**Background**

A components maker supplies drives for rotating displays, dispensers and small flaps. Its customers need a small, flat DC gear motor that turns slowly in both directions and bolts behind a thin panel. The maker runs its own production lines, invests in tooling for long runs, and plans 100,000 units a year.

**Goals**

- 10 rpm at the output with 12 V and no load.
- 0.35 N m of running torque, and at least 1.4 N m at 12 V to free a stuck mechanism.
- Run from 6 to 12 V DC. The host reverses the unit by swapping the two poles and has no motor electronics. Its supply gives 0.5 A.
- Damp electrical interference inside the unit.
- Survive a jam at full voltage until the host cuts the supply.

**Constraints**

- Nominal diameter 40 mm, in a bay 45 mm across. Depth behind the panel is at most 38 mm, connections included. Mass is at most 100 g.
- The customers' hubs fit a plain shaft 5 mm across and 12 mm long, followed by 12 mm of M4 thread. The plain length starts at the shaft's front bearing.
- The shaft stands 10.5 mm from the body's centre. With x toward the shaft, the panel's three M3 screws are at (-15, 0), (6.5, 14) and (6.5, -14) mm. They enter up to 3.5 mm behind the mounting face.
- The panel has a 9 mm hole round the shaft. Nothing else may stand above the mounting face.
- A hub puts 10 N of side load on the shaft where the thread begins.
- Two solder connections at the back take the host's wires.
- Use is indoors, dry and intermittent. Grease must stay in the gearbox and coarse dirt out. Water sealing and a holding brake are not needed.

**Design reasoning**

**1. What the output asks of the motor**

A simple brushed motor fits a host that only switches two wires. A brushless one would need a driver board.

At 10 rpm a small motor needs a large reduction. I choose 390:1, so the rotor idles at 3,900 rpm. Six gear meshes at about 90% each pass 0.9⁶ = 53%.

- Running: 0.35 / (390 × 0.53) = 1.7 mN m at the rotor.
- Stalled: the winding has about 38 ohms and an estimated 27.5 mN m/A. 12 / 38 = 0.32 A gives 8.7 mN m, less 0.55 of friction, so 8.1 mN m.
- Output at stall: 8.1 × 390 × 0.53 = 1.67 N m. This sizes the teeth.

**2. Six flat meshes instead of planets**

Motor and connections take 24 mm of the 38 mm depth, which leaves 14 mm for the gearbox. A planetary train at about 4.5 per stage needs four stages. At 3.5 mm each they fill those 14 mm before any plate is added, and their output is central while the shaft must be 10.5 mm off centre. Spur gears between two plates step sideways anyway and fit a case 10 mm thick.

| Mesh | Teeth | Module | Centres, mm | Rated torque on the wheel |
|---|---|---|---|---|
| 1 | 12:32 | 0.3 | 6.6 | 4 mN m |
| 2 | 12:36 | 0.3 | 7.2 | 11 mN m |
| 3 | 12:36 | 0.3 | 7.2 | 30 mN m |
| 4 | 18:30 | 0.4 | 9.6 | 44 mN m |
| 5 | 12:39 | 0.4 | 10.2 | 0.13 N m |
| 6 | 10:30 | 0.5 | 10 | 0.35 N m |

Clusters 1 and 3 both mesh with cluster 2 at 7.2 mm, so they share one pin. Five clusters then need four pins. A fifth pin would add another accurate seat to each plate.

**3. Teeth that outlast a jam**

There is no slip clutch, so the teeth take the stall torque. At the last mesh that is 1.67 / 0.0075 = 223 N. With a form factor of 0.3, the root sees 223 / (2.5 × 0.5 × 0.3) = 595 MPa. Moulded plastic gears would fail there.

Flank pressure picks the steels:

- Mesh 1: plain C45.
- Meshes 2 to 4: 42CrMo4, bought quenched and tempered and cut as it is. The third mesh is the hardest worked, at 600 to 700 MPa against about 750.
- Meshes 5 and 6: case-hardened 16MnCr5. The last mesh sees about 1,000 MPa against 1,400.

Wheels and pinions are turned and hobbed. Each cluster pinion has a spigot pressed through its wheel, so every gear can be hobbed with open ends. Positive profile shift on the pinions limits undercut, and the wheels carry the same shift with a minus sign.

**4. Pins held by two stamped plates**

The cluster pins are bought hardened needle rollers, 1.5 and 2 mm across and 9.8 mm long. They end 0.2 mm under the mounting face. In a jam, the most loaded pin bends to about 740 MPa even if both tooth forces act as point loads.

Both plates are stamped from galvanised steel, 1.2 mm at the rear and 1.5 mm at the front. Their seats are reamed afterwards through one jig plate, turned over between them. The pins are 0.03 mm tight in the rear plate and have 0.08 mm of play in the front one. Each plate may place its seats within a 0.04 mm zone, so the two zones use up that play and all four pins still enter.

The front plate's M3 holes have extruded collars 1 mm high, which make the threaded holes 2.5 mm long. A moulded ABS ring closes the rim. One of its three lugs is wider, so it fits at one angle only. Three headed and tapped steel pillars take the case screws, whose heads sit 0.2 mm under the mounting face.

**5. An output shaft that takes side load**

The C45 shaft is headed from wire, thread-rolled, hardened and ground. It runs in two oil-filled sintered bronze bushes about 8.1 mm apart. The side load acts 21.5 mm from the rear bush, so the front one carries 10 × 21.5 / 8.1 = 27 N. With its share of the tooth force this comes to 56 N, or 5 MPa. The short rear bush sees about 12 MPa running.

A collar and shim take pull, and a shoulder on the rear bush takes push. The last wheel is pressed on a ground 5.02 mm seat against the collar. A hexagon behind the seat carries torque if the press fit slips.

**6. A short motor behind the gears**

The motor is 32 mm across and 19.5 mm long without its connections and the 1 mm boss round its rear bush. A drawn steel can holds a bonded ferrite ring magnet. The rotor has three teeth, twelve 0.5 mm laminations and a 0.4 mm air gap. Each coil has 780 turns. In delta, one 55 ohm coil lies parallel to two in series: 55 × 110 / 165 = 37 ohms, plus contacts.

- The front motor bush stands 1 mm out of the can and enters a reamed hole in the rear plate. This sets the first gear centre.
- The laminations are clinched in their die and pressed on a knurl.
- The copper segments lie on a moulded hub under a tight nylon ring, without glue.
- A varistor soldered to the segments damps sparks.
- The brushes are phosphor bronze leaves with three fingers each, clad in silver-palladium at the contact.
- The moulded nylon end cap has two slots. Jig pins enter there and spread the brushes while the rotor goes in. A ring of 0.1 mm adhesive film then closes both slots.

**7. Bought parts and wiring**

Bought: screws, needle rollers, shim, thrust washers, rivets, magnet, winding wire, varistor, adhesive film and label. The six coil ends are the only wires. The host solders to two tinned brass tags.

**Assembly**

1. Press the segments under their ring. Press the core on the shaft, add two nylon insulators and the commutator, wind the coils and solder the varistor.
2. Press a bush into the can and glue the magnet in. Press the other bush into the end cap, solder each brush to its terminal and rivet both to the cap. Put the rotor into the cap with the brushes spread, lower the can over it, stake the rim, magnetise and press the motor pinion on. Lift the motor off the jig pins and stick the film over their slots.
3. Rivet the pillars into the rear plate, then press in pins and rear bush.
4. Screw the motor on now, because a gear later covers one of its two screws.
5. Add sleeves and greased clusters in the order 1, 2, 3, 5, 4, then the output shaft with its wheel.
6. Add the ring, the front plate with its bush, three screws and the label.

**Service**

Three screws open the gearbox. The staked motor is replaced whole.

**Check against the brief**

The buyer's answers on supply, jam time and thread still hold up the release.

- 10 rpm unloaded at 12 V: by calculation (12 − 0.02 × 38) / 0.0275 = 409 rad/s, or 10 rpm after 390:1. The motor constant is estimated, so it has to be measured and the turns corrected before release. It falls to about 8 rpm at 0.35 N m.
- 0.35 N m running: the motor gives it by calculation, at about 80 mA. The flanks of the third mesh have the thinnest margin, up to 700 of about 750 MPa, and aren't shown to last. Their life is to be tested, and they must be case-hardened if it is short.
- 1.4 N m to free a mechanism: met by calculation at 12 V, with 1.67 N m from a cool winding. It keeps 1.4 N m until the winding is about 47 K warmer, at 45 ohms. At 6 V only about 0.8 N m is left. Gear efficiency is to be tested.
- 6 to 12 V, reversible: met. At 6 V it idles at 4.7 rpm and turns at about 2.6 rpm under rated load.
- 0.5 A supply: met at start and stall, with 0.32 A. Missed if the poles are swapped at full speed, when (12 + 11.2) / 38 = 0.61 A flows briefly. Series resistance that holds this to 0.5 A, 46.4 ohms in all, would leave only (12 / 46.4 × 27.5 − 0.55) × 390 × 0.53 = 1,360 mN m at stall, under the 1.4 N m asked. Question to the buyer: can the host pause between the poles until the rotor stops, or does its supply bear this peak?
- Interference: to be tested.
- Jam: the teeth bear the steady stall torque by calculation, with 595 MPa at the last roots against about 1,060 for up to 1,000 loads (425 × 2.5, ISO 6336). A running rotor that hits a hard stop may reach an estimated 2.8 N m, to be tested. That puts 1,000 MPa on those roots, so a full root calculation has to settle their width first. The rear output bush sees about 38 MPa in a jam, also to be tested. The winding takes 3.8 W until the host cuts the supply, and how long it lasts is to be tested. The buyer has to say how soon that cut comes.
- Diameter: met, 40 mm in the 45 mm bay.
- Depth: met, 10 + 19.5 + 4.5 = 34 mm of 38.
- Mass: met. The pieces add up to about 90 g of the 100 g allowed.
- Shaft place, screw pattern and screw depth: met. A screw 3.5 mm deep ends 0.5 mm above the nearest gear. The plain length is ground to 4.97 mm, and the first 1.1 mm of the 12 mm threaded length is run-out, which leaves 10.9 mm of thread. The buyer has to accept that, or the tip must grow by 1.1 mm.
- Flush face: met. Only the shaft and its 8 mm bush stand out, the bush by 0.5 mm.
- 10 N side load: met at the front bush, with 5 MPa against about 14 for common oil-filled bronze. The rear one, at 12 MPa, is closer, so its grade has to be fixed. Bush wear is to be tested.
- Solder connections: met, two tags.
- Grease and dirt: to be tested. The front plate has an empty fifth pin hole, the place of cluster 4 at another ratio, which the panel has to cover. The slots in the end cap are 1 mm wide and would let dirt up to that size into the motor, so an adhesive film closes them once the jig pins are out.
- Dry, intermittent indoor use: running takes 12 × 0.08 = 1 W, and the warming is to be tested.
- 100,000 a year: not shown. Cycle times for hobbing, reaming and gauging have to be worked out.

Trade-offs I accept:

- The 0.04 mm seat zone is close to what the jig can hold, so every plate is gauged.
- With all play taken up, the contact ratio is an estimated 1.2.
- Only friction in the gears and the motor resists the load when the power is off.

design.py (build123d, millimetres) builds the pieces and their assembly, and ends with product, the parts list, where each made piece names the folder of its shop programs. Its other words: bodies: what moves as one, the first standing still; joins: how the copies of a body hold; joints: a tree, each at 0 in the pose drawn; couples: gears, screws, belts and cables; cables: drawn only; order: each copy with the way it comes from, and how far; show: about six seconds of the product at work; stands: false if it is held, hung or bolted down; mounted: what a wall, door or bench holds; in_place: wound, tied or threaded where it sits; yearly: how many are made in a year; spec: the ratings, loads, sizes and flows of such a product; drives: what moves each axis; tools: tool points with their payload; tolerances: datums, sizes and fits that matter, by piece. Part 1 of 2:

FILE: design.py
"""Flat 40 mm DC gear motor, 12 V, 10 rpm: a three-slot brushed motor behind a 390:1 spur gearbox.

The unit's own frame has z along the shafts, 0 on the back of the rear plate, and x toward the output shaft.
"""
import math
from collections import namedtuple

from build123d import *


ON_FLOOR = (Align.CENTER, Align.CENTER, Align.MIN)
OVER = Rot(180, 0, 0)


def polar(radius, angle, about=(0, 0)):
    return (about[0] + radius * math.cos(math.radians(angle)), about[1] + radius * math.sin(math.radians(angle)))


def heading(start, end):
    return math.degrees(math.atan2(end[1] - start[1], end[0] - start[0]))


def apex(left, right, from_left, from_right):
    """The third corner of a triangle over the base left - right."""
    base = math.dist(left, right)
    rise = math.degrees(math.acos((from_left**2 + base**2 - from_right**2) / (2 * from_left * base)))
    return polar(from_left, heading(left, right) + rise, left)


# Fits and small edges
PRESS = 0.03  # a shaft over its hole
LIGHT_PRESS = 0.015  # the rotor shaft over the thin hubs that it carries
RUN = 0.03  # a journal under its bush
PIN_PLAY = 0.05  # a bore over its stock pin
END_PLAY = 0.2
CLEAR = 0.1
MOULD_PLAY = 0.2  # across a moulded slip fit
EDGE = 0.15  # lead-in on small round pieces
MOULD_ROUND = 0.3
DRAFT = math.tan(math.radians(0.6))

# Case
CASE_D, CASE_H = 40, 10
FRONT_T, REAR_T = 1.5, 1.2
DIE_ROLL = 0.25  # the rounded edge that blanking leaves on the face
ROOM_H = CASE_H - FRONT_T - REAR_T
FRONT_Z = CASE_H - FRONT_T
NOTCHES = ((30, 5), (150, 5), (270, 6))  # angle, width: the wide one lets the ring in one way only
NOTCH_DEPTH, NOTCH_CORNER, NOTCH_ROOT = 2, 0.5, 0.3
NICK_D, NICK_DEPTH = 1.5, 0.5
RING_WALL = 1.2
LUG_SUNK = 0.15
MOUNT_THREAD, MOUNT_PITCH = 3, 0.5  # M3, ISO 261: the host's screws may enter 3.5
MOUNT_HOLES = ((-15, 0), (6.5, 14), (6.5, -14))
BURR_D, BURR_H = 3.8, 1  # extruded collars lengthen these threads

# Case screws, M2 x 5 countersunk, ISO 7046, and their pillars
PILLARS = [polar(17, angle) for angle in (93, 200, 320)]
SCREW_THREAD, SCREW_PITCH, SCREW_L = 2, 0.4, 5
SCREW_HEAD_D, SCREW_LIP = 3.5, 0.25
SINK_HOLE, SCREW_SINK = 2.4, 4.4  # countersink for M2, ISO 15065: no head stands above the mounting face
SCREW_HOLE = 2.2  # for the motor screws, ISO 273 fine
SCREW_Z = CASE_H - (SCREW_SINK - SCREW_HEAD_D) / 2 + SCREW_LIP
CROSS_L, CROSS_FLOOR, CROSS_W, CROSS_DEPTH = 2.2, 0.7, 0.5, 1.1
PILLAR_D = 3.4
PILLAR_TAP, PILLAR_DRILL, DRILL_POINT = 4.3, 5.2, 118
TENON_HOLE, TENON_SINK, TENON_PLAY = 2.4, 3.2, 0.04  # the pillar's riveted end

# Gear train, 32/12 x 36/12 x 36/12 x 30/18 x 39/12 x 30/10 = 390
Gear = namedtuple("Gear", "module teeth shift")
Mesh = namedtuple("Mesh", "pinion wheel")
PRESSURE_ANGLE = 20
TOOTH_DEPTH, ROOT_ROUND = 2.25, 0.3  # in modules
THINNING = 0.02  # off each tooth, for backlash


def mesh(module, pinion_teeth, wheel_teeth, shift):
    return Mesh(Gear(module, pinion_teeth, shift), Gear(module, wheel_teeth, -shift))


def centres(pair):
    return pair.pinion.module * (pair.pinion.teeth + pair.wheel.teeth) / 2


def tip_d(gear):
    return gear.module * (gear.teeth + 2 + 2 * gear.shift)


FIRST_MESH = mesh(0.3, 12, 32, shift=0.3)
MIDDLE_MESH = mesh(0.3, 12, 36, shift=0.3)  # the second and the third
FOURTH_MESH = mesh(0.4, 18, 30, shift=0.3)
FIFTH_MESH = mesh(0.4, 12, 39, shift=0.3)
LAST_MESH = mesh(0.5, 10, 30, shift=0.4)

# Axes
MOTOR_AT, OUTPUT_AT = (-2.2, 0), (10.5, 0)
PIN_A = polar(centres(FIRST_MESH), 172, MOTOR_AT)  # carries clusters 1 and 3
PIN_B = polar(centres(MIDDLE_MESH), -64, PIN_A)  # cluster 2
PIN_D = polar(centres(LAST_MESH), 121, OUTPUT_AT)  # cluster 5
PIN_C = apex(PIN_A, PIN_D, centres(FOURTH_MESH), centres(FIFTH_MESH))  # cluster 4
SPARE_CENTRES = 7
SPARE_HOLE = apex(PIN_A, PIN_D, SPARE_CENTRES, centres(FIFTH_MESH))  # cluster 4's place at another ratio
THIN_PIN, THICK_PIN, PIN_L = 1.5, 2, 9.8  # needle rollers, DIN 5402-3, never over length: flush at the back, under the mounting face at the front

# Each cluster is a pinion whose spigot is pressed through its wheel
SPIGOT_PROUD = 0.3  # the spigot's end is the cluster's thrust face
SPIGOT_RELIEF = 0.05  # a close-running bore is this much wider in the spigot, which shrinks in its wheel
Pinion = namedtuple("Pinion", "gear length bore seat wheel_width relief", defaults=[SPIGOT_RELIEF])
Wheel = namedtuple("Wheel", "gear width bore")
SMALL_SEAT, LARGE_SEAT, OUTPUT_SEAT = 2.8, 3.8, 5
FIRST_WHEEL = Wheel(FIRST_MESH.wheel, width=1, bore=SMALL_SEAT)
MIDDLE_WHEEL = Wheel(MIDDLE_MESH.wheel, width=1, bore=SMALL_SEAT)
FOURTH_WHEEL = Wheel(FOURTH_MESH.wheel, width=1.3, bore=LARGE_SEAT)
FIFTH_WHEEL = Wheel(FIFTH_MESH.wheel, width=1.8, bore=LARGE_SEAT)
OUTPUT_WHEEL = Wheel(LAST_MESH.wheel, width=2.5, bore=OUTPUT_SEAT)
OUTPUT_SEAT_L, HEX_AF, HEX_PILOT = 1.4, 4, 4.1  # a pressed round seat centres the output wheel and holds it square on the collar; a hexagon behind it keys it
STACK_ROOM = ROOM_H - END_PLAY
SHORT_SLEEVE_L, SHORT_SLEEVE_D, SHORT_SLEEVE_BORE = 0.8, 3.5, THICK_PIN + CLEAR
LONG_SLEEVE_L, LONG_SLEEVE_D, LONG_SLEEVE_BORE = 1.9, 3, THIN_PIN + CLEAR
FAST_PINION = Pinion(MIDDLE_MESH.pinion, STACK_ROOM - 2 * LONG_SLEEVE_L, THIN_PIN + PIN_PLAY, SMALL_SEAT, MIDDLE_WHEEL.width)
THIRD_PINION = Pinion(FOURTH_MESH.pinion, STACK_ROOM - FAST_PINION.length, THIN_PIN + PIN_PLAY, SMALL_SEAT, MIDDLE_WHEEL.width)
FOURTH_PINION = Pinion(FIFTH_MESH.pinion, STACK_ROOM - SHORT_SLEEVE_L, THICK_PIN + CLEAR, LARGE_SEAT, FOURTH_WHEEL.width, relief=0)  # hardened: its bore has play for the quench
FIFTH_PINION = Pinion(LAST_MESH.pinion, STACK_ROOM - SHORT_SLEEVE_L, THICK_PIN + CLEAR, LARGE_SEAT, FIFTH_WHEEL.width, relief=0)  # likewise
MOTOR_PINION_L, MOTOR_PINION_Z = 1.8, REAR_T
CLUSTER_1_Z = REAR_T + END_PLAY / 4
CLUSTER_2_Z = REAR_T + LONG_SLEEVE_L + END_PLAY / 2
CLUSTER_3_Z = CLUSTER_1_Z + FAST_PINION.length + END_PLAY / 2
CLUSTER_4_Z = FRONT_Z - END_PLAY / 2  # hangs with its wheel to the front
CLUSTER_5_Z = REAR_T + SHORT_SLEEVE_L + END_PLAY / 2

# Flanged bushes, sized and full of oil: bore, the hole that takes them, length under the flange, flange diameter, and across its flats.
# They are pressed in over a sizing mandrel, which keeps the bore.
Bush = namedtuple("Bush", "bore seat length flange flats", defaults=[None])
BUSH_FLANGE_T = 0.6
BUSH_PROUD, BUSH_CHAMFER = 0.5, 0.25
ROTOR_BORE = 2  # of pinion and commutator
ROTOR_SHAFT_D = ROTOR_BORE + LIGHT_PRESS
MOTOR_PINION = Wheel(FIRST_MESH.pinion, MOTOR_PINION_L, ROTOR_BORE)
FRONT_BUSH = Bush(bore=5, seat=8, length=FRONT_T + BUSH_PROUD, flange=9.5)
REAR_BUSH = Bush(bore=2.5, seat=5.5, length=REAR_T, flange=7)
MOTOR_BUSH = Bush(bore=ROTOR_SHAFT_D + RUN, seat=5.5, length=2, flange=7, flats=6)  # the flats key it in the nylon cap

# Reamed holes: the pins are tight in the rear plate, and locate the front plate
SEAT_POSITION = 0.04  # across the zone in which the jig holds each seat's axis
SEAT_PLAY = 2 * SEAT_POSITION  # a front seat over its pin: it takes up the zones of both plates, so all four pins enter at once
PIN_SEATS = [(PIN_A, THIN_PIN), (PIN_B, THIN_PIN), (PIN_C, THICK_PIN), (PIN_D, THICK_PIN)]
REAR_SEATS = [(OUTPUT_AT, REAR_BUSH.seat), *[(place, pin - PRESS) for place, pin in PIN_SEATS]]
FRONT_SEATS = [(OUTPUT_AT, FRONT_BUSH.seat), *[(place, pin + SEAT_PLAY) for place, pin in (*PIN_SEATS, (SPARE_HOLE, THICK_PIN))]]

# Output shaft
PLAIN_L, TIP_L = 12, 12
TIP_THREAD, TIP_PITCH = 4, 0.7  # M4, ISO 261
TIP_RUN_OUT, TIP_CHAMFER = 1.1, 0.4
TIP_BLANK = TIP_THREAD - 0.65 * TIP_PITCH  # the thread is rolled up from this
SHOULDER_Z = CASE_H + BUSH_PROUD + PLAIN_L
TIP_Z = SHOULDER_Z + TIP_L
SHIM_D, SHIM_T = 10, 0.2  # DIN 988
WHEEL_SEAT_D = OUTPUT_SEAT + 0.02  # ground: as tight as the hardened wheel bears
SHAFT_AF = HEX_AF - CLEAR
COLLAR_D, COLLAR_T = 6.5, 0.5  # takes pull
NECK_D, NECK_CONE = 3.2, 0.25  # passes the fifth wheel and takes push
TAIL_Z = 0.3
SHIM_Z = FRONT_Z - BUSH_FLANGE_T - END_PLAY / 2 - SHIM_T
COLLAR_Z = SHIM_Z - COLLAR_T
OUTPUT_WHEEL_Z = COLLAR_Z - OUTPUT_WHEEL.width
WHEEL_SEAT_Z = COLLAR_Z - OUTPUT_SEAT_L + CLEAR
NECK_Z = REAR_T + BUSH_FLANGE_T + END_PLAY / 2

# Motor can and magnet, from the motor's axis
CAN_D, CAN_L, MOTOR_L = 32, 18, 19.5
CAN_T, CAN_CORNER = 1, 2  # wall and inner corner radius
CAN_BORE = CAN_D - 2 * CAN_T
MOTOR_HOLES = [polar(12, angle) for angle in (135, 315)]
CAN_BURR_D, CAN_BURR_H = 2.7, 0.8  # extruded collars of these two threads
JIG_HOLE_AT, JIG_HOLE_D = polar(8, 45), 2  # clocks the can for staking and magnetising
PILOT_HOLE = MOTOR_BUSH.seat + CLEAR  # reamed with the pins' seats: it sets the first mesh
MOTOR_SCREW_L, PAN_D, PAN_H = 3, 4, 1.6  # M2 x 3 pan head, ISO 7045
STAKE_ANGLES = [side + way * 22 for side in (0, 180) for way in (-1, 1)]
STAKE_W, STAKE_L = 1.6, 1
MAGNET_D, MAGNET_BORE, MAGNET_L = 29.8, 25, 10
MAGNET_Z = -CAN_T - CAN_CORNER - MAGNET_L
LABEL_W, LABEL_T, LABEL_Z = 10, 0.1, -13
LABEL_FROM, LABEL_ARC = -34, 82

# End cap, from its back face
CAP_D, CAP_EDGE = 31.5, 0.4
CAP_T = MOTOR_L - CAN_L
SKIRT_WALL, SKIRT_PLAY, SKIRT_LEAD = 1.2, 0.04, 0.4
SKIRT_TOP = MOTOR_L + MAGNET_Z - 0.5  # stays clear of the magnet
POCKET_W, POCKET_R, POCKET_DRAFT = 3.4, 13.7, 3
POCKET_H = CAP_T + STAKE_L + CAN_T
BOSS_D, BOSS_H, BUSH_RECESS = 7.9, 1, 0.4
POST_X, POST_D, POST_H, POST_ROUND = 12.8, 3.6, 3.5, 1.2
POST_CORE_X, POST_CORE_D, POST_CORE_L = 12.7, 1.4, 3.8
WINDOW_L = 1.1
# A slot lies under each brush's tail, and a 0.8 pin of the closing jig draws the leaf out to its end.
# The leaves then stand 4.9 apart at 280 MPa, and washer and commutator pass between them
LIFT_AT, LIFT_W, LIFT_L = (-5.4, 0.5), 1, 4
FILM_D, FILM_BORE, FILM_T = 13.6, 9, 0.1  # closes both slots; it lies between the boss and the rivets' heads

# Terminals and brushes, from the motor's axis
RIVET_X, RIVET_D, RIVET_HOLE = 8, 1.2, 1.3
RIVET_HEAD_D, RIVET_HEAD_H = 2.1, 0.7
FOOT_W = 3.6
TAG_T, TAG_W, TAG_BEND = 0.3, 2, 0.3
TAG_X, TAG_OUT, TAG_EYE = 11.2, 4.5, 0.9
LEAF_T, LEAF_BEND, LEAF_TOP = 0.1, 0.3, 2.2
LEAF_W, LEAF_L = 1.4, 12  # the tail runs on past the commutator, across its lifting slot
KINK_X, KINK_R, KINK_ANGLE = 5.8, 1, 12
LEAF_PRELOAD = 6  # degrees that the free leaf is bent further: about 0.1 N on the commutator
SLIT_W, SLIT_L, SLIT_PITCH = 0.15, 8.6, 0.5
STOP_T = 1

# Core and winding
POLES = (0, 120, 240)
SLOTS = (60, 180, 300)
AIR_GAP = 0.4
CORE_D = MAGNET_BORE - 2 * AIR_GAP
SHEET_T, SHEETS = 0.5, 12
CORE_L = SHEET_T * SHEETS
CORE_BORE, KNURL_D = 2.2, 2.25  # the core clears the journals and bites on the knurl alone
KNURL_PAST, KNURL_LEAD = 0.1, 0.3
PEG_R, PEG_H, PEG_D = 7, 0.25, 1.5  # half-sheared interlocks, one on each tooth
YOKE_D, TOOTH_W = 6, 4
SHOE_X, SHOE_FLAT, SHOE_ARC = 9.6, 10, 104
SHOE_TIP, SHOE_CORNER = 1.1, 0.3
LINER_T, LINER_PLAY, LINER_DEPTH = 0.65, 0.05, 2.9
TUBE_D, TUBE_H = 4, 2
DOG_W, DOG_H = 1.3, 0.8
COIL_T, COIL_GAP = 2.2, 0.02
CHEEK_ROUND = 2
WIRE_D = 0.11  # over the enamel
LEAD_R, LEAD_FROM = 6, 15  # where a coil's end leaves it, and its angle from the pole
WASHER_BORE, WASHER_D, WASHER_T = 2.1, 4, 0.3  # smaller than the commutator; picked by thickness, to set the rotor's end play
THRUST_FRONT_Z = -CAN_T - BUSH_FLANGE_T - END_PLAY / 2 - WASHER_T
THRUST_REAR_Z = -CAN_L - BUSH_RECESS + BUSH_FLANGE_T + END_PLAY / 2 + WASHER_T
CORE_TOP = THRUST_FRONT_Z - TUBE_H - LINER_T
ROTOR_TAIL_Z = -20.3
ROTOR_SHAFT_L = MOTOR_PINION_Z + MOTOR_PINION_L - ROTOR_TAIL_Z
KNURL_FROM, KNURL_TO = CORE_TOP - CORE_L - KNURL_PAST - ROTOR_TAIL_Z, CORE_TOP + KNURL_PAST - ROTOR_TAIL_Z  # from the shaft's tail

# Commutator
HUB_Z = CORE_TOP - CORE_L - LINER_T - TUBE_H
HUB_L = HUB_Z - THRUST_REAR_Z
BARREL_D, RIB_W = 3.8, 0.3
HUB_FLANGE_D, HUB_FLANGE_T = 6, 0.8
SEGMENT_T, SEGMENT_ARC = 0.25, 106
SEGMENT_L = HUB_L - HUB_FLANGE_T - EDGE
RISER_W, RISER_R = 1.2, 6
HOOK_R, HOOK_L, HOOK_NECK = 5.1, 0.7, 0.6  # each riser ends in a T: the wire is wrapped round its neck, clear of the varistor
COMMUTATOR_D = BARREL_D + 2 * SEGMENT_T
CLAMP_D, CLAMP_T, CLAMP_TIGHT = 6, 0.8, 0.05  # the ring squeezes the segments onto the barrel, and centres the varistor
GATE_FLAT = 0.25  # sinks the ring's gate, so that a stub of 0.5 clears the varistor
VARISTOR_D, VARISTOR_BORE, VARISTOR_T = 8.5, 6.6, 0.7
LEAF_Y = (COMMUTATOR_D / 2 - KINK_R + KINK_X * math.sin(math.radians(KINK_ANGLE))) / math.cos(math.radians(KINK_ANGLE)) + KINK_R  # the leaf is tangent


def half_section(*corners):
    """A closed outline of (radius, z) corners, to revolve about z."""
    with BuildSketch(Plane.XZ) as section:
        with BuildLine():
            Polyline(*corners, close=True)
        make_face()
    return section.sketch


def lead_in_hole(diameter):
    CounterSinkHole(diameter / 2, diameter / 2 + EDGE, counter_sink_angle=90)


def plain_ring(outer, bore, height):
    with BuildPart() as ring:
        Cylinder(outer / 2, height, align=ON_FLOOR)
        Hole(bore / 2)
    return ring.part


def tooth_outline(gear):
    """Involute spur teeth, the first one on +x."""
    pressure = math.radians(PRESSURE_ANGLE)
    pitch_r = gear.module * gear.teeth / 2
    base_r = pitch_r * math.cos(pressure)
    tip_r = tip_d(gear) / 2
    root_r = tip_r - TOOTH_DEPTH * gear.module
    foot_r = root_r + ROOT_ROUND * gear.module
    start_r = max(base_r, foot_r)
    middle_r = (start_r + tip_r) / 2
    thickness = gear.module * (math.pi / 2 + 2 * gear.shift * math.tan(pressure)) - THINNING
    step = 360 / gear.teeth

    def flank(radius, tooth, side):
        roll = math.acos(min(base_r / radius, 1))
        half = thickness / (2 * pitch_r) + math.tan(pressure) - pressure - math.tan(roll) + roll
        return polar(radius, tooth * step + side * math.degrees(half))

    with BuildSketch() as outline:
        with BuildLine():
            for tooth in range(gear.teeth):
                for side in (-1, 1):
                    if foot_r < base_r:
                        Line(flank(foot_r, tooth, side), flank(base_r, tooth, side))
                    ThreePointArc(*(flank(radius, tooth, side) for radius in (start_r, middle_r, tip_r)))
                ThreePointArc(flank(tip_r, tooth, -1), polar(tip_r, tooth * step), flank(tip_r, tooth, 1))
                ThreePointArc(flank(foot_r, tooth, 1), polar(root_r, (tooth + 0.5) * step), flank(foot_r, tooth + 1, -1))
        make_face()
    return outline.sketch


def plate_outline():
    """Both plates share one outline: three notches for the ring's lugs, and a nick on the shaft's side."""
    floor_r = CASE_D / 2 - NOTCH_DEPTH
    with BuildSketch() as outline:
        Circle(CASE_D / 2)
        for angle, width in NOTCHES:
            with Locations(polar(CASE_D / 2, angle)):
                Rectangle(4 * NOTCH_DEPTH, width, rotation=angle, mode=Mode.SUBTRACT)
        Circle(floor_r)
        for radius, corner in ((CASE_D / 2, NOTCH_CORNER), (floor_r, NOTCH_ROOT)):
            fillet([v for v in outline.vertices() if abs(v.Y) > CLEAR and math.isclose(math.hypot(v.X, v.Y), radius)], corner)
        with Locations((CASE_D / 2 - NICK_DEPTH + NICK_D / 2, 0)):
            Circle(NICK_D / 2, mode=Mode.SUBTRACT)
    return outline.sketch


def make_front_plate():
    outline = plate_outline()
    with BuildPart() as plate:
        extrude(outline, FRONT_T)
        fillet(plate.edges().group_by(Axis.Z)[-1], DIE_ROLL)
        with BuildSketch():
            with Locations(*MOUNT_HOLES):
                Circle(BURR_D / 2)
        extrude(amount=-BURR_H)
        for place, diameter in FRONT_SEATS:
            with Locations(Pos(*place) * OVER):
                lead_in_hole(diameter)
        with Locations(Plane.XY.offset(FRONT_T)):
            with Locations(*MOUNT_HOLES):
                lead_in_hole(MOUNT_THREAD)
            with Locations(*PILLARS):
                CounterSinkHole(SINK_HOLE / 2, SCREW_SINK / 2, counter_sink_angle=90)
    return plate.part


def make_rear_plate():
    outline = plate_outline()
    with BuildPart() as plate:
        extrude(outline, REAR_T)
        for place, diameter in REAR_SEATS:
            with Locations(Pos(*place, REAR_T)):
                lead_in_hole(diameter)
        with Locations(MOTOR_AT):
            Hole(PILOT_HOLE / 2)
            with Locations(*MOTOR_HOLES):
                Hole(SCREW_HOLE / 2)
        with Locations(*[Pos(*place) * OVER for place in PILLARS]):
            CounterSinkHole(TENON_HOLE / 2, TENON_SINK / 2, counter_sink_angle=90)
    return plate.part


def make_spacer_ring():
    """A thin band with three bars whose ends are the lugs; z = 0 on the rear plate."""
    outer, inner, bar_r = CASE_D / 2, CASE_D / 2 - RING_WALL, CASE_D / 2 - NOTCH_DEPTH + CLEAR
    low, high, lean = LUG_SUNK - REAR_T, ROOM_H + FRONT_T - LUG_SUNK, ROOM_H * DRAFT
    band = half_section((bar_r + lean, low), (outer, low), (outer, 0), (outer - high * DRAFT, high), (bar_r, high), (bar_r, ROOM_H), (bar_r + lean, 0))
    with BuildPart() as room:
        Cone(inner, inner - lean, ROOM_H, align=ON_FLOOR)
        for angle, width in NOTCHES:
            for level, narrower in ((0, 2 * lean), (ROOM_H, 0)):
                with BuildSketch(Plane.XY.offset(level)):
                    with Locations(polar(outer, angle)):
                        Rectangle(4 * NOTCH_DEPTH, width - 2 * CLEAR - narrower, rotation=angle)
            loft(mode=Mode.SUBTRACT)
        fillet([e for e in room.edges() if CLEAR < e.center().Z < ROOM_H - CLEAR and abs(e.center().Y) > CLEAR], MOULD_ROUND)
    with BuildPart() as ring:
        revolve(band, Axis.Z)
        add(room.part, mode=Mode.SUBTRACT)
        for level, way, narrower in ((0, -1, 2 * lean), (ROOM_H, 1, 0)):  # seats of the two plates
            with BuildSketch(Plane.XY.offset(level)):
                Circle(outer + 1)
                for angle, width in NOTCHES:
                    with Locations(polar(outer, angle)):
                        Rectangle(4 * NOTCH_DEPTH, width - 2 * CLEAR - narrower, rotation=angle, mode=Mode.SUBTRACT)
            extrude(amount=way * FRONT_T, mode=Mode.SUBTRACT)
    return ring.part


def pillar_body(*end):
    """The pillar with its tapped hole, on the given end of its tenon; z = 0 on the rear plate."""
    tenon_r, core_r = (TENON_HOLE - TENON_PLAY) / 2, (SCREW_THREAD - SCREW_PITCH) / 2
    floor = ROOM_H - PILLAR_DRILL
    section = half_section(
        *end, (tenon_r, 0), (PILLAR_D / 2, 0), (PILLAR_D / 2, ROOM_H - EDGE), (PILLAR_D / 2 - EDGE, ROOM_H),
        (SCREW_THREAD / 2, ROOM_H), (SCREW_THREAD / 2, ROOM_H - PILLAR_TAP), (core_r, ROOM_H - PILLAR_TAP),
        (core_r, floor), (0, floor - core_r / math.tan(math.radians(DRILL_POINT / 2))))
    with BuildPart() as pillar:
        revolve(section, Axis.Z)
    return pillar.part


def make_pillar():
    """Its tenon is riveted flush into the rear plate's countersink."""
    tenon_r = (TENON_HOLE - TENON_PLAY) / 2
    return pillar_body((0, -REAR_T), (TENON_SINK / 2, -REAR_T), (tenon_r, TENON_SINK / 2 - tenon_r - REAR_T))


def cross_recess(top):
    with BuildPart() as cross:
        for turn in (0, 90):
            with BuildSketch(Plane.XZ.rotated((0, 0, turn))):
                Polygon((-CROSS_L / 2, top), (-CROSS_FLOOR / 2, top - CROSS_DEPTH), (CROSS_FLOOR / 2, top - CROSS_DEPTH), (CROSS_L / 2, top), align=None)
            extrude(amount=CROSS_W / 2, both=True)
    return cross.part


def make_case_screw():
    shank_r, head_r = SCREW_THREAD / 2, SCREW_HEAD_D / 2
    section = half_section((0, 0), (head_r - EDGE, 0), (head_r, -EDGE), (head_r, -SCREW_LIP), (shank_r, shank_r - head_r - SCREW_LIP),
                           (shank_r, SCREW_PITCH / 2 - SCREW_L), (shank_r - SCREW_PITCH / 2, -SCREW_L), (0, -SCREW_L))
    recess = cross_recess(0)
    with BuildPart() as screw:
        revolve(section, Axis.Z)
        add(recess, mode=Mode.SUBTRACT)
    return screw.part


def make_motor_screw():
    recess = cross_recess(PAN_H)
    with BuildPart() as screw:
        Cylinder(PAN_D / 2, PAN_H, align=ON_FLOOR)
        fillet(screw.edges().sort_by(Axis.Z)[-1], PAN_H / 2)
        with Locations((0, 0, -MOTOR_SCREW_L)):
            Cylinder(SCREW_THREAD / 2, MOTOR_SCREW_L, align=ON_FLOOR)
        chamfer(screw.edges().sort_by(Axis.Z)[0], SCREW_PITCH / 2)
        add(recess, mode=Mode.SUBTRACT)
    return screw.part


def dowel(diameter, length):
    with BuildPart() as pin:
        Cylinder(diameter / 2, length, align=ON_FLOOR)
        chamfer(pin.edges().filter_by(GeomType.CIRCLE), EDGE)
    return pin.part


def make_thin_pin():
    return dowel(THIN_PIN, PIN_L)


def make_thick_pin():
    return dowel(THICK_PIN, PIN_L)


def make_long_sleeve():
    return plain_ring(LONG_SLEEVE_D, LONG_SLEEVE_BORE, LONG_SLEEVE_L)


def make_short_sleeve():
    return plain_ring(SHORT_SLEEVE_D, SHORT_SLEEVE_BORE, SHORT_SLEEVE_L)


def flanged_bush(bush):
    """z = 0 under the flange, the body toward +z."""
    bore_r, body_r, flange_r = bush.bore / 2, (bush.seat + PRESS) / 2, bush.flange / 2
    section = half_section(
        (bore_r + EDGE, -BUSH_FLANGE_T), (flange_r, -BUSH_FLANGE_T), (flange_r, 0), (body_r, 0),
        (body_r, bush.length - BUSH_CHAMFER), (body_r - BUSH_CHAMFER, bush.length), (bore_r + BUSH_CHAMFER, bush.length),
        (bore_r, bush.length - BUSH_CHAMFER), (bore_r, EDGE - BUSH_FLANGE_T))
    with BuildPart() as part:
        revolve(section, Axis.Z)
        if bush.flats:
            Box(bush.flange + 1, bush.flats, 4 * bush.length, mode=Mode.INTERSECT)
    return part.part


def make_front_bush():
    return flanged_bush(FRONT_BUSH)


def make_rear_bush():
    return flanged_bush(REAR_BUSH)


def make_motor_bush():
    return flanged_bush(MOTOR_BUSH)


def spur_wheel(wheel):
    teeth = tooth_outline(wheel.gear)
    with BuildPart() as part:
        extrude(teeth, wheel.width)
        with Locations((0, 0, wheel.width)):
            lead_in_hole(wheel.bore)
    return part.part


def cluster_pinion(pinion):
    """z = 0 at the spigot's end; the wheel stops on the ends of the teeth."""
    teeth = tooth_outline(pinion.gear)
    spigot_l = SPIGOT_PROUD + pinion.wheel_width
    with BuildPart() as part:
        Cylinder((pinion.seat + PRESS) / 2, spigot_l, align=ON_FLOOR)
        chamfer(part.edges().sort_by(Axis.Z)[0], EDGE)
        extrude(Pos(0, 0, spigot_l) * teeth, pinion.length - spigot_l)
        with Locations(OVER):
            lead_in_hole(pinion.bore)
        if pinion.relief:
            Cylinder((pinion.bore + pinion.relief) / 2, spigot_l, align=ON_FLOOR, mode=Mode.SUBTRACT)
    return part.part


def make_first_wheel():
    return spur_wheel(FIRST_WHEEL)


def make_middle_wheel():
    return spur_wheel(MIDDLE_WHEEL)


def make_fourth_wheel():
    return spur_wheel(FOURTH_WHEEL)


def make_fifth_wheel():
    return spur_wheel(FIFTH_WHEEL)


def make_output_wheel():
    teeth = tooth_outline(OUTPUT_WHEEL.gear)
    with BuildPart() as wheel:
        extrude(teeth, OUTPUT_WHEEL.width)
        with Locations((0, 0, OUTPUT_WHEEL.width)):
            CounterSinkHole(OUTPUT_SEAT / 2, OUTPUT_SEAT / 2 + EDGE, OUTPUT_SEAT_L, counter_sink_angle=90)
        with BuildSketch():
            RegularPolygon(HEX_AF / 2, 6, major_radius=False)
            Circle(HEX_PILOT / 2)
        extrude(amount=OUTPUT_WHEEL.width, mode=Mode.SUBTRACT)
    return wheel.part


def make_motor_pinion():
    return spur_wheel(MOTOR_PINION)


def make_fast_pinion():
    return cluster_pinion(FAST_PINION)


def make_third_pinion():
    return cluster_pinion(THIRD_PINION)


def make_fourth_pinion():
    return cluster_pinion(FOURTH_PINION)


def make_fifth_pinion():
    return cluster_pinion(FIFTH_PINION)


def output_shaft_outline():
    """(radius, z) from the tail to the tip: rear journal, neck, the hexagon's corners, wheel seat, collar, front journal, thread."""
    tail_r, seat_r, plain_r = (REAR_BUSH.bore - RUN) / 2, WHEEL_SEAT_D / 2, (FRONT_BUSH.bore - RUN) / 2
    tip_r, neck_r, collar_r = TIP_THREAD / 2, NECK_D / 2, COLLAR_D / 2
    corner_r = SHAFT_AF / math.sqrt(3) - CLEAR / 2
    return [(tail_r - EDGE, TAIL_Z), (tail_r, TAIL_Z + EDGE), (tail_r, NECK_Z), (neck_r, NECK_Z),
            (neck_r, OUTPUT_WHEEL_Z - NECK_CONE), (corner_r, OUTPUT_WHEEL_Z), (corner_r, WHEEL_SEAT_Z),
            (seat_r - EDGE, WHEEL_SEAT_Z), (seat_r, WHEEL_SEAT_Z + EDGE), (seat_r, COLLAR_Z),
            (collar_r, COLLAR_Z), (collar_r, SHIM_Z), (plain_r, SHIM_Z), (plain_r, SHOULDER_Z - EDGE), (plain_r - EDGE, SHOULDER_Z),
            (TIP_BLANK / 2, SHOULDER_Z), (TIP_BLANK / 2, SHOULDER_Z + TIP_RUN_OUT), (tip_r, SHOULDER_Z + TIP_RUN_OUT), (tip_r, TIP_Z - TIP_CHAMFER), (tip_r - TIP_CHAMFER, TIP_Z)]


def make_output_shaft():
    section = half_section((0, TAIL_Z), *output_shaft_outline(), (0, TIP_Z))
    with BuildPart() as shaft:
        revolve(section, Axis.Z)
        with BuildSketch(Plane.XY.offset(WHEEL_SEAT_Z)):  # six flats
            Circle(COLLAR_D / 2)
            RegularPolygon(SHAFT_AF / 2, 6, major_radius=False, mode=Mode.SUBTRACT)
        extrude(amount=NECK_Z - WHEEL_SEAT_Z, mode=Mode.SUBTRACT)
    return shaft.part


def make_output_shim():
    return plain_ring(SHIM_D, FRONT_BUSH.bore + PIN_PLAY, SHIM_T)


def drawn_can():
    """The can before its rim is staked; z = 0 on its front face."""
    with BuildPart() as can:
        with BuildSketch(Plane.XZ) as wall:
            with BuildLine():
                FilletPolyline((0, 0), (CAN_D / 2, 0), (CAN_D / 2, -CAN_L), radius=CAN_CORNER + CAN_T)
                FilletPolyline((0, -CAN_T), (CAN_BORE / 2, -CAN_T), (CAN_BORE / 2, -CAN_L), radius=CAN_CORNER)
                Line((0, 0), (0, -CAN_T))
                Line((CAN_BORE / 2, -CAN_L), (CAN_D / 2, -CAN_L))
            make_face()
        revolve(axis=Axis.Z)
        with BuildSketch(Plane.XY.offset(-CAN_T)):
            with Locations(*MOTOR_HOLES):
                Circle(CAN_BURR_D / 2)
        extrude(amount=-CAN_BURR_H)
        Hole(MOTOR_BUSH.seat / 2)
        with Locations(*MOTOR_HOLES):
            Hole(SCREW_THREAD / 2)
        with Locations(JIG_HOLE_AT):
            Hole(JIG_HOLE_D / 2)
    return can.part


def make_can():
    """Four tabs of the rim are turned in over the end cap."""
    cup = drawn_can()
    with BuildPart() as can:
        add(cup)
        for angle in STAKE_ANGLES:
            with Locations(Pos(*polar(CAN_BORE / 2, angle), -CAN_L) * Rot(0, 0, angle)):
                Box(4 * CAN_T, STAKE_W, STAKE_L, align=ON_FLOOR, mode=Mode.SUBTRACT)
                with Locations((-STAKE_L / 4, 0, STAKE_L)):
                    Box(1.5 * STAKE_L, STAKE_W, CAN_T, align=ON_FLOOR)
    return can.part


def make_magnet():
    with BuildPart() as magnet:
        Cylinder(MAGNET_D / 2, MAGNET_L, align=ON_FLOOR)
        chamfer(magnet.edges().filter_by(GeomType.CIRCLE), 2 * EDGE)
        Hole(MAGNET_BORE / 2)
    return magnet.part


def make_label():
    section = half_section((CAN_D / 2, 0), (CAN_D / 2 + LABEL_T, 0), (CAN_D / 2 + LABEL_T, LABEL_W), (CAN_D / 2, LABEL_W))
    with BuildPart() as label:
        revolve(section, Axis.Z, LABEL_ARC)
    return label.part


def stake_pockets():
    """Where the can's tabs enter the cap: open to the back and to the rim."""
    reach = CAN_D / 2 + 1 - POCKET_R
    with BuildPart() as pockets:
        for angle in STAKE_ANGLES:
            with BuildSketch():
                with Locations(polar(POCKET_R + reach / 2, angle)):
                    Rectangle(reach, POCKET_W, rotation=angle)
            extrude(amount=POCKET_H, taper=POCKET_DRAFT)
    return pockets.part


def make_end_cap():
    """z = 0 on its back face; the skirt centres it in the can."""
    skirt_r, lean = (CAN_BORE - SKIRT_PLAY) / 2, (SKIRT_TOP - CAP_T) * DRAFT
    bore_r, recess_r = (MOTOR_BUSH.seat - PIN_PLAY) / 2, MOTOR_BUSH.flange / 2 + CLEAR
    section = half_section(
        (bore_r, -BOSS_H), (BOSS_D / 2, -BOSS_H), (BOSS_D / 2 + BOSS_H / 2, 0), (CAP_D / 2 - CAP_EDGE, 0), (CAP_D / 2, CAP_EDGE), (CAP_D / 2, CAP_T),
        (skirt_r, CAP_T), (skirt_r - lean, SKIRT_TOP - SKIRT_LEAD), (skirt_r - SKIRT_LEAD, SKIRT_TOP), (skirt_r - SKIRT_WALL + lean, SKIRT_TOP),
        (skirt_r - SKIRT_WALL, CAP_T), (bore_r, CAP_T))
    pockets = stake_pockets()
    with BuildPart() as cap:
        revolve(section, Axis.Z)
        fillet([e for e in cap.edges().filter_by(GeomType.CIRCLE) if math.isclose(e.radius, skirt_r - SKIRT_WALL)], MOULD_ROUND)
        with BuildSketch(Plane.XY.offset(CAP_T)):  # bed that keys the bush's flange
            Circle(recess_r)
            Rectangle(CAP_D, MOTOR_BUSH.flats + MOULD_PLAY, mode=Mode.INTERSECT)
        extrude(amount=-BUSH_RECESS, mode=Mode.SUBTRACT)
        with BuildSketch(Plane.XY.offset(CAP_T)):  # walls behind the pockets
            for angle in STAKE_ANGLES:
                with Locations(polar(POCKET_R - SKIRT_WALL / 4, angle)):
                    Rectangle(1.5 * SKIRT_WALL, POCKET_W + 2 * SKIRT_WALL, rotation=angle)
        extrude(amount=POCKET_H + SKIRT_WALL - CAP_T, taper=1)
        add(pockets, mode=Mode.SUBTRACT)
        with BuildSketch(Plane.XY.offset(CAP_T)):  # stops that take the brushes' spring force
            with PolarLocations(0, 2):
                with Locations((RIVET_X, LEAF_Y + LEAF_T + STOP_T / 2)):
                    Rectangle(FOOT_W, STOP_T)
        extrude(amount=LEAF_TOP)
        with BuildSketch():  # supports of the solder tags
            with PolarLocations(POST_X, 2):
                Circle(POST_D / 2)
        extrude(amount=-POST_H, taper=1)
        fillet(cap.edges().group_by(Axis.Z)[0], POST_ROUND)
        with BuildSketch(Plane.XY.offset(CAP_T)):  # cored from the inside
            with PolarLocations(POST_CORE_X, 2):
                Circle(POST_CORE_D / 2)
        extrude(amount=-POST_CORE_L, taper=1, mode=Mode.SUBTRACT)
        with BuildSketch(Plane.XY.offset(CAP_T)):  # windows for the tags
            with PolarLocations(TAG_X - WINDOW_L / 2, 2):
                Rectangle(WINDOW_L, TAG_W + MOULD_PLAY)
        extrude(amount=-CAP_T - POST_H, taper=-1, mode=Mode.SUBTRACT)
        with BuildSketch(Plane.XY.offset(CAP_T)):  # slots for the pins that lift the brushes
            with PolarLocations(0, 2):
                with Locations(LIFT_AT):
                    SlotOverall(LIFT_L, LIFT_W, rotation=90)
        extrude(amount=-CAP_T, taper=-1, mode=Mode.SUBTRACT)
        with PolarLocations(RIVET_X, 2):
            Hole(RIVET_HOLE / 2)
    return cap.part


def make_cap_film():
    return plain_ring(FILM_D, FILM_BORE, FILM_T)


def make_terminal():
    """z = 0 on the cap's floor: a riveted foot, and a solder tag that leaves through the window."""
    eye_z = TAG_W / 2 - CAP_T - TAG_OUT
    with BuildPart() as terminal:
        with BuildSketch():
            with Locations((RIVET_X, 0)):
                RectangleRounded(FOOT_W, FOOT_W, TAG_T)
        extrude(amount=TAG_T)
        with BuildSketch(Plane.XZ):
            with BuildLine():
                FilletPolyline((RIVET_X, 0), (TAG_X - TAG_T, 0), (TAG_X - TAG_T, eye_z), radius=TAG_BEND)
                FilletPolyline((RIVET_X, TAG_T), (TAG_X, TAG_T), (TAG_X, eye_z), radius=TAG_BEND + TAG_T)
                Line((RIVET_X, 0), (RIVET_X, TAG_T))
                Line((TAG_X - TAG_T, eye_z), (TAG_X, eye_z))
            make_face()
        extrude(amount=TAG_W / 2, both=True)
        for diameter, mode in ((TAG_W, Mode.ADD), (TAG_EYE, Mode.SUBTRACT)):
            with BuildSketch(Plane.YZ.offset(TAG_X)):
                with Locations((0, eye_z)):
                    Circle(diameter / 2)
            extrude(amount=-TAG_T, mode=mode)
        with Locations((RIVET_X, 0)):
            Hole(RIVET_HOLE / 2)
    return terminal.part


def make_brush():
    """z = 0 on the terminal: a foot, an upright, and a leaf of three fingers that lies on the commutator."""
    root_x, kink = RIVET_X - FOOT_W / 2, (KINK_X, LEAF_Y - KINK_R)
    along = 180 + KINK_ANGLE
    with BuildPart() as brush:
        with BuildSketch(Plane.YZ.offset(root_x)):
            with BuildLine():
                FilletPolyline((-FOOT_W / 2, LEAF_T), (LEAF_Y, LEAF_T), (LEAF_Y, LEAF_TOP), radius=LEAF_BEND)
                FilletPolyline((-FOOT_W / 2, 0), (LEAF_Y + LEAF_T, 0), (LEAF_Y + LEAF_T, LEAF_TOP), radius=LEAF_BEND + LEAF_T)
                Line((-FOOT_W / 2, 0), (-FOOT_W / 2, LEAF_T))
                Line((LEAF_Y, LEAF_TOP), (LEAF_Y + LEAF_T, LEAF_TOP))
            make_face()
        extrude(amount=FOOT_W)
        with BuildSketch(Plane.XY.offset(LEAF_TOP - LEAF_W)):
            with BuildLine():
                tips = []
                for radius in (KINK_R, KINK_R + LEAF_T):
                    bend = CenterArc(kink, radius, 90, KINK_ANGLE)
                    Line((root_x, kink[1] + radius), bend @ 0)
                    tips.append(PolarLine(bend @ 1, LEAF_L, along) @ 1)
                Line(*tips)
                Line((root_x, LEAF_Y), (root_x, LEAF_Y + LEAF_T))
            make_face()
        extrude(amount=LEAF_W)
        with Locations(Pos(tips[0].X, tips[0].Y, LEAF_TOP - LEAF_W / 2) * Rot(0, 0, along)):
            with Locations((0, 0, -SLIT_PITCH / 2), (0, 0, SLIT_PITCH / 2)):
                Box(2 * SLIT_L, 4 * LEAF_T, SLIT_W, mode=Mode.SUBTRACT)
        with Locations((RIVET_X, 0)):
            Hole(RIVET_HOLE / 2)
    return brush.part


def make_rivet():
    """As set: z = 0 on the brush's foot."""
    grip, head_r, head_h = CAP_T + TAG_T + LEAF_T, RIVET_HEAD_D / 2, RIVET_HEAD_H
    with BuildPart() as rivet:
        with BuildSketch(Plane.XZ):
            with BuildLine():
                Polyline((head_r, 0), (RIVET_D / 2, 0), (RIVET_D / 2, -grip), (head_r, -grip))
                TangentArc((0, head_h), (head_r, 0), tangent=(1, 0))
                TangentArc((0, -grip - head_h), (head_r, -grip), tangent=(1, 0))
                Line((0, head_h), (0, -grip - head_h))
            make_face()
        revolve(axis=Axis.Z)
    return rivet.part


def make_rotor_shaft():
    """z = 0 at its tail; a straight knurl, drawn at its crests, stands between the two ground lengths."""
    plain_r, knurl_r = ROTOR_SHAFT_D / 2, KNURL_D / 2
    section = half_section(
        (0, 0), (plain_r - EDGE, 0), (plain_r, EDGE), (plain_r, KNURL_FROM - KNURL_LEAD), (knurl_r, KNURL_FROM), (knurl_r, KNURL_TO),
        (plain_r, KNURL_TO + KNURL_LEAD), (plain_r, ROTOR_SHAFT_L - EDGE), (plain_r - EDGE, ROTOR_SHAFT_L), (0, ROTOR_SHAFT_L))
    with BuildPart() as shaft:
        revolve(section, Axis.Z)
    return shaft.part


def lamination_outline():
    with BuildSketch() as pole:
        with BuildLine():
            half = [(0, TOOTH_W / 2), (SHOE_X, TOOTH_W / 2), (SHOE_X, SHOE_FLAT / 2), polar(CORE_D / 2 - SHOE_TIP, SHOE_ARC / 2), polar(CORE_D / 2, SHOE_ARC / 2)]
            Polyline(*[(x, -y) for x, y in reversed(half)], *half)
            CenterArc((0, 0), CORE_D / 2, -SHOE_ARC / 2, SHOE_ARC)
        make_face()
        fillet([v for v in pole.vertices() if math.hypot(v.X, v.Y) > math.hypot(SHOE_X, SHOE_FLAT / 2) + CLEAR], SHOE_CORNER)
    with BuildSketch() as outline:
        Circle(YOKE_D / 2)
        with PolarLocations(0, len(POLES)):
            add(pole.sketch)
    return outline.sketch


def make_lamination():
    """Its three pegs are clinched into the pits of the next sheet."""
    outline = lamination_outline()
    with BuildPart() as sheet:
        extrude(outline, SHEET_T)
        Hole(CORE_BORE / 2)
        with PolarLocations(PEG_R, len(POLES)):
            Cylinder(PEG_D / 2, PEG_H, align=ON_FLOOR, mode=Mode.SUBTRACT)
            with Locations((0, 0, SHEET_T)):
                Cylinder(PEG_D / 2, PEG_H, align=ON_FLOOR)
    return sheet.part


def make_end_lamination():
    """The first sheet of each stack is pierced where the others are half sheared, so the core ends flat."""
    outline = lamination_outline()
    with BuildPart() as sheet:
        extrude(outline, SHEET_T)
        Hole(CORE_BORE / 2)
        with PolarLocations(PEG_R, len(POLES)):
            Hole(PEG_D / 2)
    return sheet.part


def make_insulator():
    """z = 0 on the core's end: it lines half of each slot, and its cheeks keep the coils on the teeth."""
    cheek_x, cheek_w = SHOE_X - LINER_PLAY - LINER_T, TOOTH_W + 2 * LINER_T + 2 * COIL_T
    with BuildPart() as insulator:
        with BuildSketch(Plane.XY.offset(LINER_T)):
            Circle(YOKE_D / 2 + LINER_T)
            with PolarLocations(0, len(POLES)):
                Rectangle(cheek_x, TOOTH_W + 2 * LINER_T, align=(Align.MIN, Align.CENTER))
            with PolarLocations(cheek_x, len(POLES)):
                Rectangle(LINER_T, cheek_w, align=(Align.MIN, Align.CENTER))
        extrude(amount=-LINER_T - LINER_DEPTH)
        with BuildSketch():  # room for the core
            Circle(YOKE_D / 2 + LINER_PLAY)
            with PolarLocations(0, len(POLES)):
                Rectangle(CORE_D / 2, TOOTH_W + 2 * LINER_PLAY, align=(Align.MIN, Align.CENTER))
        extrude(amount=-LINER_DEPTH, mode=Mode.SUBTRACT)
        with BuildSketch(Plane.XY.offset(LINER_T)):
            with PolarLocations(cheek_x, len(POLES)):
                Rectangle(LINER_T, cheek_w, align=(Align.MIN, Align.CENTER))
        extrude(amount=COIL_T)
        fillet(insulator.edges().group_by(Axis.Z)[-1].group_by(SortBy.LENGTH)[0], CHEEK_ROUND)  # passes the can's collars
        with Locations((0, 0, LINER_T)):
            Cylinder(TUBE_D / 2, TUBE_H, align=ON_FLOOR)
        root = insulator.edges().filter_by(GeomType.CIRCLE).filter_by_position(Axis.Z, LINER_T, LINER_T)
        fillet(root.sort_by(SortBy.RADIUS)[0], MOULD_ROUND)
        with BuildSketch(Plane.XY.offset(LINER_T + TUBE_H)):  # one slot a pole: the commutator is in time whichever way it seats
            with PolarLocations(0, len(POLES)):
                Rectangle(TUBE_D, DOG_W, align=(Align.MIN, Align.CENTER))
        extrude(amount=-DOG_H, mode=Mode.SUBTRACT)
        Hole((CORE_BORE + MOULD_PLAY) / 2)
    return insulator.part


def make_coil():
    """780 turns round the tooth on +x; z = 0 at the core's middle."""
    start, end = YOKE_D / 2 + LINER_T + COIL_GAP, SHOE_X - LINER_PLAY - LINER_T - COIL_GAP
    wide, high = TOOTH_W + 2 * (LINER_T + COIL_GAP), CORE_L + 2 * (LINER_T + COIL_GAP)
    with BuildPart() as coil:
        with BuildSketch(Plane.YZ.offset(start)):
            RectangleRounded(wide + 2 * COIL_T, high + 2 * COIL_T, COIL_T)
        extrude(amount=end - start)
        fillet(coil.faces().sort_by(Axis.X)[0].edges(), COIL_T / 3)
        with BuildSketch(Plane.YZ):
            Rectangle(wide, high)
        extrude(amount=SHOE_X, mode=Mode.SUBTRACT)
    return coil.part


def commutator_hub(bore):
    """z = 0 on the insulator's tube, the barrel toward +z."""
    with BuildPart() as hub:
        Cylinder(HUB_FLANGE_D / 2, HUB_FLANGE_T + SEGMENT_T, align=ON_FLOOR)
        with BuildSketch(Plane.XY.offset(HUB_FLANGE_T)):  # beds of the segments and their risers
            Circle(COMMUTATOR_D / 2 + SEGMENT_T)
            with PolarLocations(0, len(SLOTS), SLOTS[0]):
                Rectangle(HUB_FLANGE_D, RISER_W + CLEAR, align=(Align.MIN, Align.CENTER))
        extrude(amount=SEGMENT_T, mode=Mode.SUBTRACT)
        Cylinder(BARREL_D / 2, HUB_L, align=ON_FLOOR)
        fillet([e for e in hub.edges().filter_by(GeomType.CIRCLE) if math.isclose(e.radius, BARREL_D / 2) and e.center().Z < HUB_L / 2], EDGE)
        chamfer(hub.edges().sort_by(Axis.Z)[-1], EDGE)
        with BuildSketch(Plane.XY.offset(HUB_FLANGE_T)):  # ribs that part the segments
            with PolarLocations(0, len(POLES)):
                Rectangle(COMMUTATOR_D / 2, RIB_W, align=(Align.MIN, Align.CENTER))
            Circle(COMMUTATOR_D / 2, mode=Mode.INTERSECT)
        extrude(amount=SEGMENT_T + CLAMP_T)
        with BuildSketch():  # three dogs for the insulator's slots
            with PolarLocations(0, len(POLES)):
                Rectangle(TUBE_D, DOG_W - MOULD_PLAY, align=(Align.MIN, Align.CENTER))
            Circle(TUBE_D / 2, mode=Mode.INTERSECT)
        extrude(amount=CLEAR - DOG_H)
        Hole(bore / 2)
    return hub.part


def make_commutator_hub():
    return commutator_hub(ROTOR_BORE)

def make_segment():
    """z = 0 on the hub's flange; the riser, on whose hook the coils are wrapped and soldered, points along +x."""
    root_z = 2 * SEGMENT_T
    inner, outer = BARREL_D / 2, COMMUTATOR_D / 2
    with BuildPart() as segment:
        with BuildSketch(Plane.XZ.rotated((0, 0, -SEGMENT_ARC / 2))):
            with BuildLine():
                FilletPolyline((inner, SEGMENT_L), (inner, 0), (RISER_R, 0), radius=2 * SEGMENT_T)
                FilletPolyline((outer, SEGMENT_L), (outer, SEGMENT_T), (RISER_R, SEGMENT_T), radius=SEGMENT_T)
                Line((inner, SEGMENT_L), (outer, SEGMENT_L))
                Line((RISER_R, 0), (RISER_R, SEGMENT_T))
            make_face()
        revolve(axis=Axis.Z, revolution_arc=SEGMENT_ARC)
        with Locations((0, RISER_W / 2 + RISER_R, 0), (0, -RISER_W / 2 - RISER_R, 0)):
            Box(2 * RISER_R + 1, 2 * RISER_R, root_z, align=ON_FLOOR, mode=Mode.SUBTRACT)
        with BuildSketch():  # the hook's two notches
            with Locations((HOOK_R, (HOOK_NECK + RISER_W) / 2), (HOOK_R, -(HOOK_NECK + RISER_W) / 2)):
                RectangleRounded(HOOK_L, RISER_W, SEGMENT_T / 2)
        extrude(amount=SEGMENT_T, mode=Mode.SUBTRACT)
    return segment.part


def make_commutator_ring():
    with BuildPart() as ring:
        Cylinder(CLAMP_D / 2, CLAMP_T, align=ON_FLOOR)
        Hole((COMMUTATOR_D - CLAMP_TIGHT) / 2)
        chamfer(ring.edges().filter_by(GeomType.CIRCLE).group_by(Axis.Z)[0].sort_by(SortBy.RADIUS)[0], SEGMENT_T)
        split(bisect_by=Plane.YZ.offset(CLAMP_D / 2 - GATE_FLAT), keep=Keep.BOTTOM)
    return ring.part


def make_varistor():
    return plain_ring(VARISTOR_D, VARISTOR_BORE, VARISTOR_T)


def make_rotor_washer():
    return plain_ring(WASHER_D, WASHER_BORE, WASHER_T)


# Places. The unit lies with its shaft toward -x and the output side toward -y.
UNIT = Plane((0, 0, CASE_D / 2), x_dir=(0, -1, 0), z_dir=(-1, 0, 0)).location
MOTOR = UNIT * Pos(*MOTOR_AT)
CAP = MOTOR * Pos(0, 0, -MOTOR_L)
HUB = MOTOR * Pos(0, 0, HUB_Z) * OVER
SIDES = (Rot(0, 0, 0), Rot(0, 0, 180))


def at(place, z):
    return UNIT * Pos(*place, z)


def driving(place, z, wheel_place):
    """A pinion with one tooth toward the wheel that it drives."""
    return at(place, z) * Rot(0, 0, heading(place, wheel_place))


def driven(place, z, pinion_place, wheel):
    """A wheel with one gap toward the pinion that drives it."""
    return at(place, z) * Rot(0, 0, heading(place, pinion_place) + 180 / wheel.gear.teeth)


if __name__ == "__main__":
    pillar, case_screw, motor_screw = make_pillar(), make_case_screw(), make_motor_screw()
    thin_pin, thick_pin, long_sleeve, short_sleeve = make_thin_pin(), make_thick_pin(), make_long_sleeve(), make_short_sleeve()
    fast_pinion, middle_wheel, motor_bush = make_fast_pinion(), make_middle_wheel(), make_motor_bush()
    terminal, brush, rivet, washer = make_terminal(), make_brush(), make_rivet(), make_rotor_washer()
    lamination, insulator, coil, segment = make_lamination(), make_insulator(), make_coil(), make_segment()
    assembly = Compound(children=[
        UNIT * make_rear_plate(),  # Rear plate-1
        UNIT * Pos(0, 0, FRONT_Z) * make_front_plate(),  # Front plate-1
        UNIT * Pos(0, 0, REAR_T) * make_spacer_ring(),  # Spacer ring-1
        *[at(place, REAR_T) * pillar for place in PILLARS],  # Pillar
        *[at(place, SCREW_Z) * case_screw for place in PILLARS],  # Case screw
        at(OUTPUT_AT, FRONT_Z) * make_front_bush(),  # Front bush-1
        at(OUTPUT_AT, REAR_T) * OVER * make_rear_bush(),  # Rear bush-1
        *[at(place, 0) * thin_pin for place in (PIN_A, PIN_B)],  # Thin pin
        *[at(place, 0) * thick_pin for place in (PIN_C, PIN_D)],  # Thick pin
        *[at(PIN_B, z) * long_sleeve for z in (REAR_T, FRONT_Z - LONG_SLEEVE_L)],  # Long sleeve
        *[at(place, REAR_T) * short_sleeve for place in (PIN_C, PIN_D)],  # Short sleeve
        driving(MOTOR_AT, MOTOR_PINION_Z + MOTOR_PINION_L, PIN_A) * OVER * make_motor_pinion(),  # Motor pinion-1
        driven(PIN_A, CLUSTER_1_Z + SPIGOT_PROUD, MOTOR_AT, FIRST_WHEEL) * make_first_wheel(),  # First wheel-1
        driving(PIN_A, CLUSTER_1_Z, PIN_B) * fast_pinion,  # Fast pinion-1
        driven(PIN_B, CLUSTER_2_Z + SPIGOT_PROUD, PIN_A, MIDDLE_WHEEL) * middle_wheel,  # Middle wheel-1
        driving(PIN_B, CLUSTER_2_Z, PIN_A) * fast_pinion,  # Fast pinion-2
        driven(PIN_A, CLUSTER_3_Z + SPIGOT_PROUD, PIN_B, MIDDLE_WHEEL) * middle_wheel,  # Middle wheel-2
        driving(PIN_A, CLUSTER_3_Z, PIN_C) * make_third_pinion(),  # Third pinion-1
        driven(PIN_C, CLUSTER_4_Z - SPIGOT_PROUD, PIN_A, FOURTH_WHEEL) * OVER * make_fourth_wheel(),  # Fourth wheel-1
        driving(PIN_C, CLUSTER_4_Z, PIN_D) * OVER * make_fourth_pinion(),  # Fourth pinion-1
        driven(PIN_D, CLUSTER_5_Z + SPIGOT_PROUD, PIN_C, FIFTH_WHEEL) * make_fifth_wheel(),  # Fifth wheel-1
        driving(PIN_D, CLUSTER_5_Z, OUTPUT_AT) * make_fifth_pinion(),  # Fifth pinion-1
        driven(OUTPUT_AT, OUTPUT_WHEEL_Z, PIN_D, OUTPUT_WHEEL) * make_output_wheel(),  # Output wheel-1
        driven(OUTPUT_AT, 0, PIN_D, OUTPUT_WHEEL) * make_output_shaft(),  # Output shaft-1
        at(OUTPUT_AT, SHIM_Z) * make_output_shim(),  # Output shim-1
        *[MOTOR * Pos(*place, REAR_T) * motor_screw for place in MOTOR_HOLES],  # Motor screw
        MOTOR * make_can(),  # Can-1
        MOTOR * Pos(0, 0, LABEL_Z) * Rot(0, 0, LABEL_FROM) * make_label(),  # Label-1
        MOTOR * Pos(0, 0, MAGNET_Z) * make_magnet(),  # Magnet-1
        MOTOR * Pos(0, 0, -CAN_T) * motor_bush,  # Motor bush-1
        CAP * Pos(0, 0, CAP_T - BUSH_RECESS) * OVER * motor_bush,  # Motor bush-2
        CAP * make_end_cap(),  # End cap-1
        CAP * Pos(0, 0, -FILM_T) * make_cap_film(),  # Cap film-1
        *[CAP * side * Pos(0, 0, CAP_T) * terminal for side in SIDES],  # Terminal
        *[CAP * side * Pos(0, 0, CAP_T + TAG_T) * brush for side in SIDES],  # Brush
        *[CAP * side * Pos(RIVET_X, 0, CAP_T + TAG_T + LEAF_T) * rivet for side in SIDES],  # Rivet
        MOTOR * Pos(0, 0, ROTOR_TAIL_Z) * make_rotor_shaft(),  # Rotor shaft-1
        MOTOR * Pos(0, 0, CORE_TOP - SHEET_T) * make_end_lamination(),  # End lamination-1
        *[MOTOR * Pos(0, 0, CORE_TOP - (n + 1) * SHEET_T) * lamination for n in range(1, SHEETS)],  # Lamination
        MOTOR * Pos(0, 0, CORE_TOP) * insulator,  # Insulator-1
        MOTOR * Pos(0, 0, CORE_TOP - CORE_L) * OVER * insulator,  # Insulator-2
        *[MOTOR * Pos(0, 0, CORE_TOP - CORE_L / 2) * Rot(0, 0, angle) * coil for angle in POLES],  # Coil
        HUB * make_commutator_hub(),  # Commutator hub-1
        *[HUB * Pos(0, 0, HUB_FLANGE_T) * Rot(0, 0, angle) * segment for angle in SLOTS],  # Segment
        HUB * Pos(0, 0, HUB_FLANGE_T + SEGMENT_T) * make_commutator_ring(),  # Commutator ring-1
        HUB * Pos(0, 0, HUB_FLANGE_T + SEGMENT_T) * make_varistor(),  # Varistor-1
        *[MOTOR * Pos(0, 0, z) * washer for z in (THRUST_FRONT_Z, THRUST_REAR_Z - WASHER_T)],  # Rotor washer
    ])


def point(place, z):
    return [round(v, 4) for v in at(place, z).position]


def copies(name, count):
    return [f"{name}-{n + 1}" for n in range(count)]


def made(name, material, finish, **more):
    return {name: {"folder": name.lower().replace(" ", "_"), "material": material, "finish": finish, **more}}


def hinge(name, place, z):
    return {"name": name, "type": "hinge", "on": "case", "moves": name, "at": point(place, z), "axis": FRONT}


def geared(follows, drive, pair, pinion, wheel):
    return {"follows": follows, "drive": drive, "ratio": -pair.wheel.teeth / pair.pinion.teeth, "between": [pinion, wheel]}


def put(names, way=None, travel=15):
    names = [names] if isinstance(names, str) else names
    return {"put": names, "from": way, "travel": travel} if way else {"put": names}


def seat_pattern(seats, thickness, inner_face):
    """Both plates are measured alike: from the inner face, the output bush's seat and the pin furthest from it."""
    return {"datums": [[0, -CASE_D / 4, inner_face], [*OUTPUT_AT, thickness / 2], [*PIN_A, thickness / 2]],
            "features": [{"at": [*place, thickness / 2], "d": diameter, "size": "H7", "position": SEAT_POSITION}
                         for place, diameter in seats if place != SPARE_HOLE]}


def coil_lead(pole, side):
    """One end of a coil, from its rear face to the neck of the hook in the slot beside it."""
    start = polar(LEAD_R, pole + side * LEAD_FROM, MOTOR_AT)
    slot = pole + side * SLOTS[0]
    end = polar(HOOK_NECK / 2, slot - side * 90, polar(HOOK_R, slot, MOTOR_AT))
    coil_end = CORE_TOP - CORE_L - LINER_T - COIL_GAP - COIL_T
    way = (Vector(point(end, 0)) - Vector(point(start, 0))).normalized()
    return {"d": WIRE_D, "finish": "copper", "through": [
        ["rotor", point(start, coil_end - WIRE_D / 2), list(way)],
        ["rotor", point(end, HUB_Z - HUB_FLANGE_T - SEGMENT_T / 2), list(way)]]}


FRONT, BACK = [-1, 0, 0], [1, 0, 0]
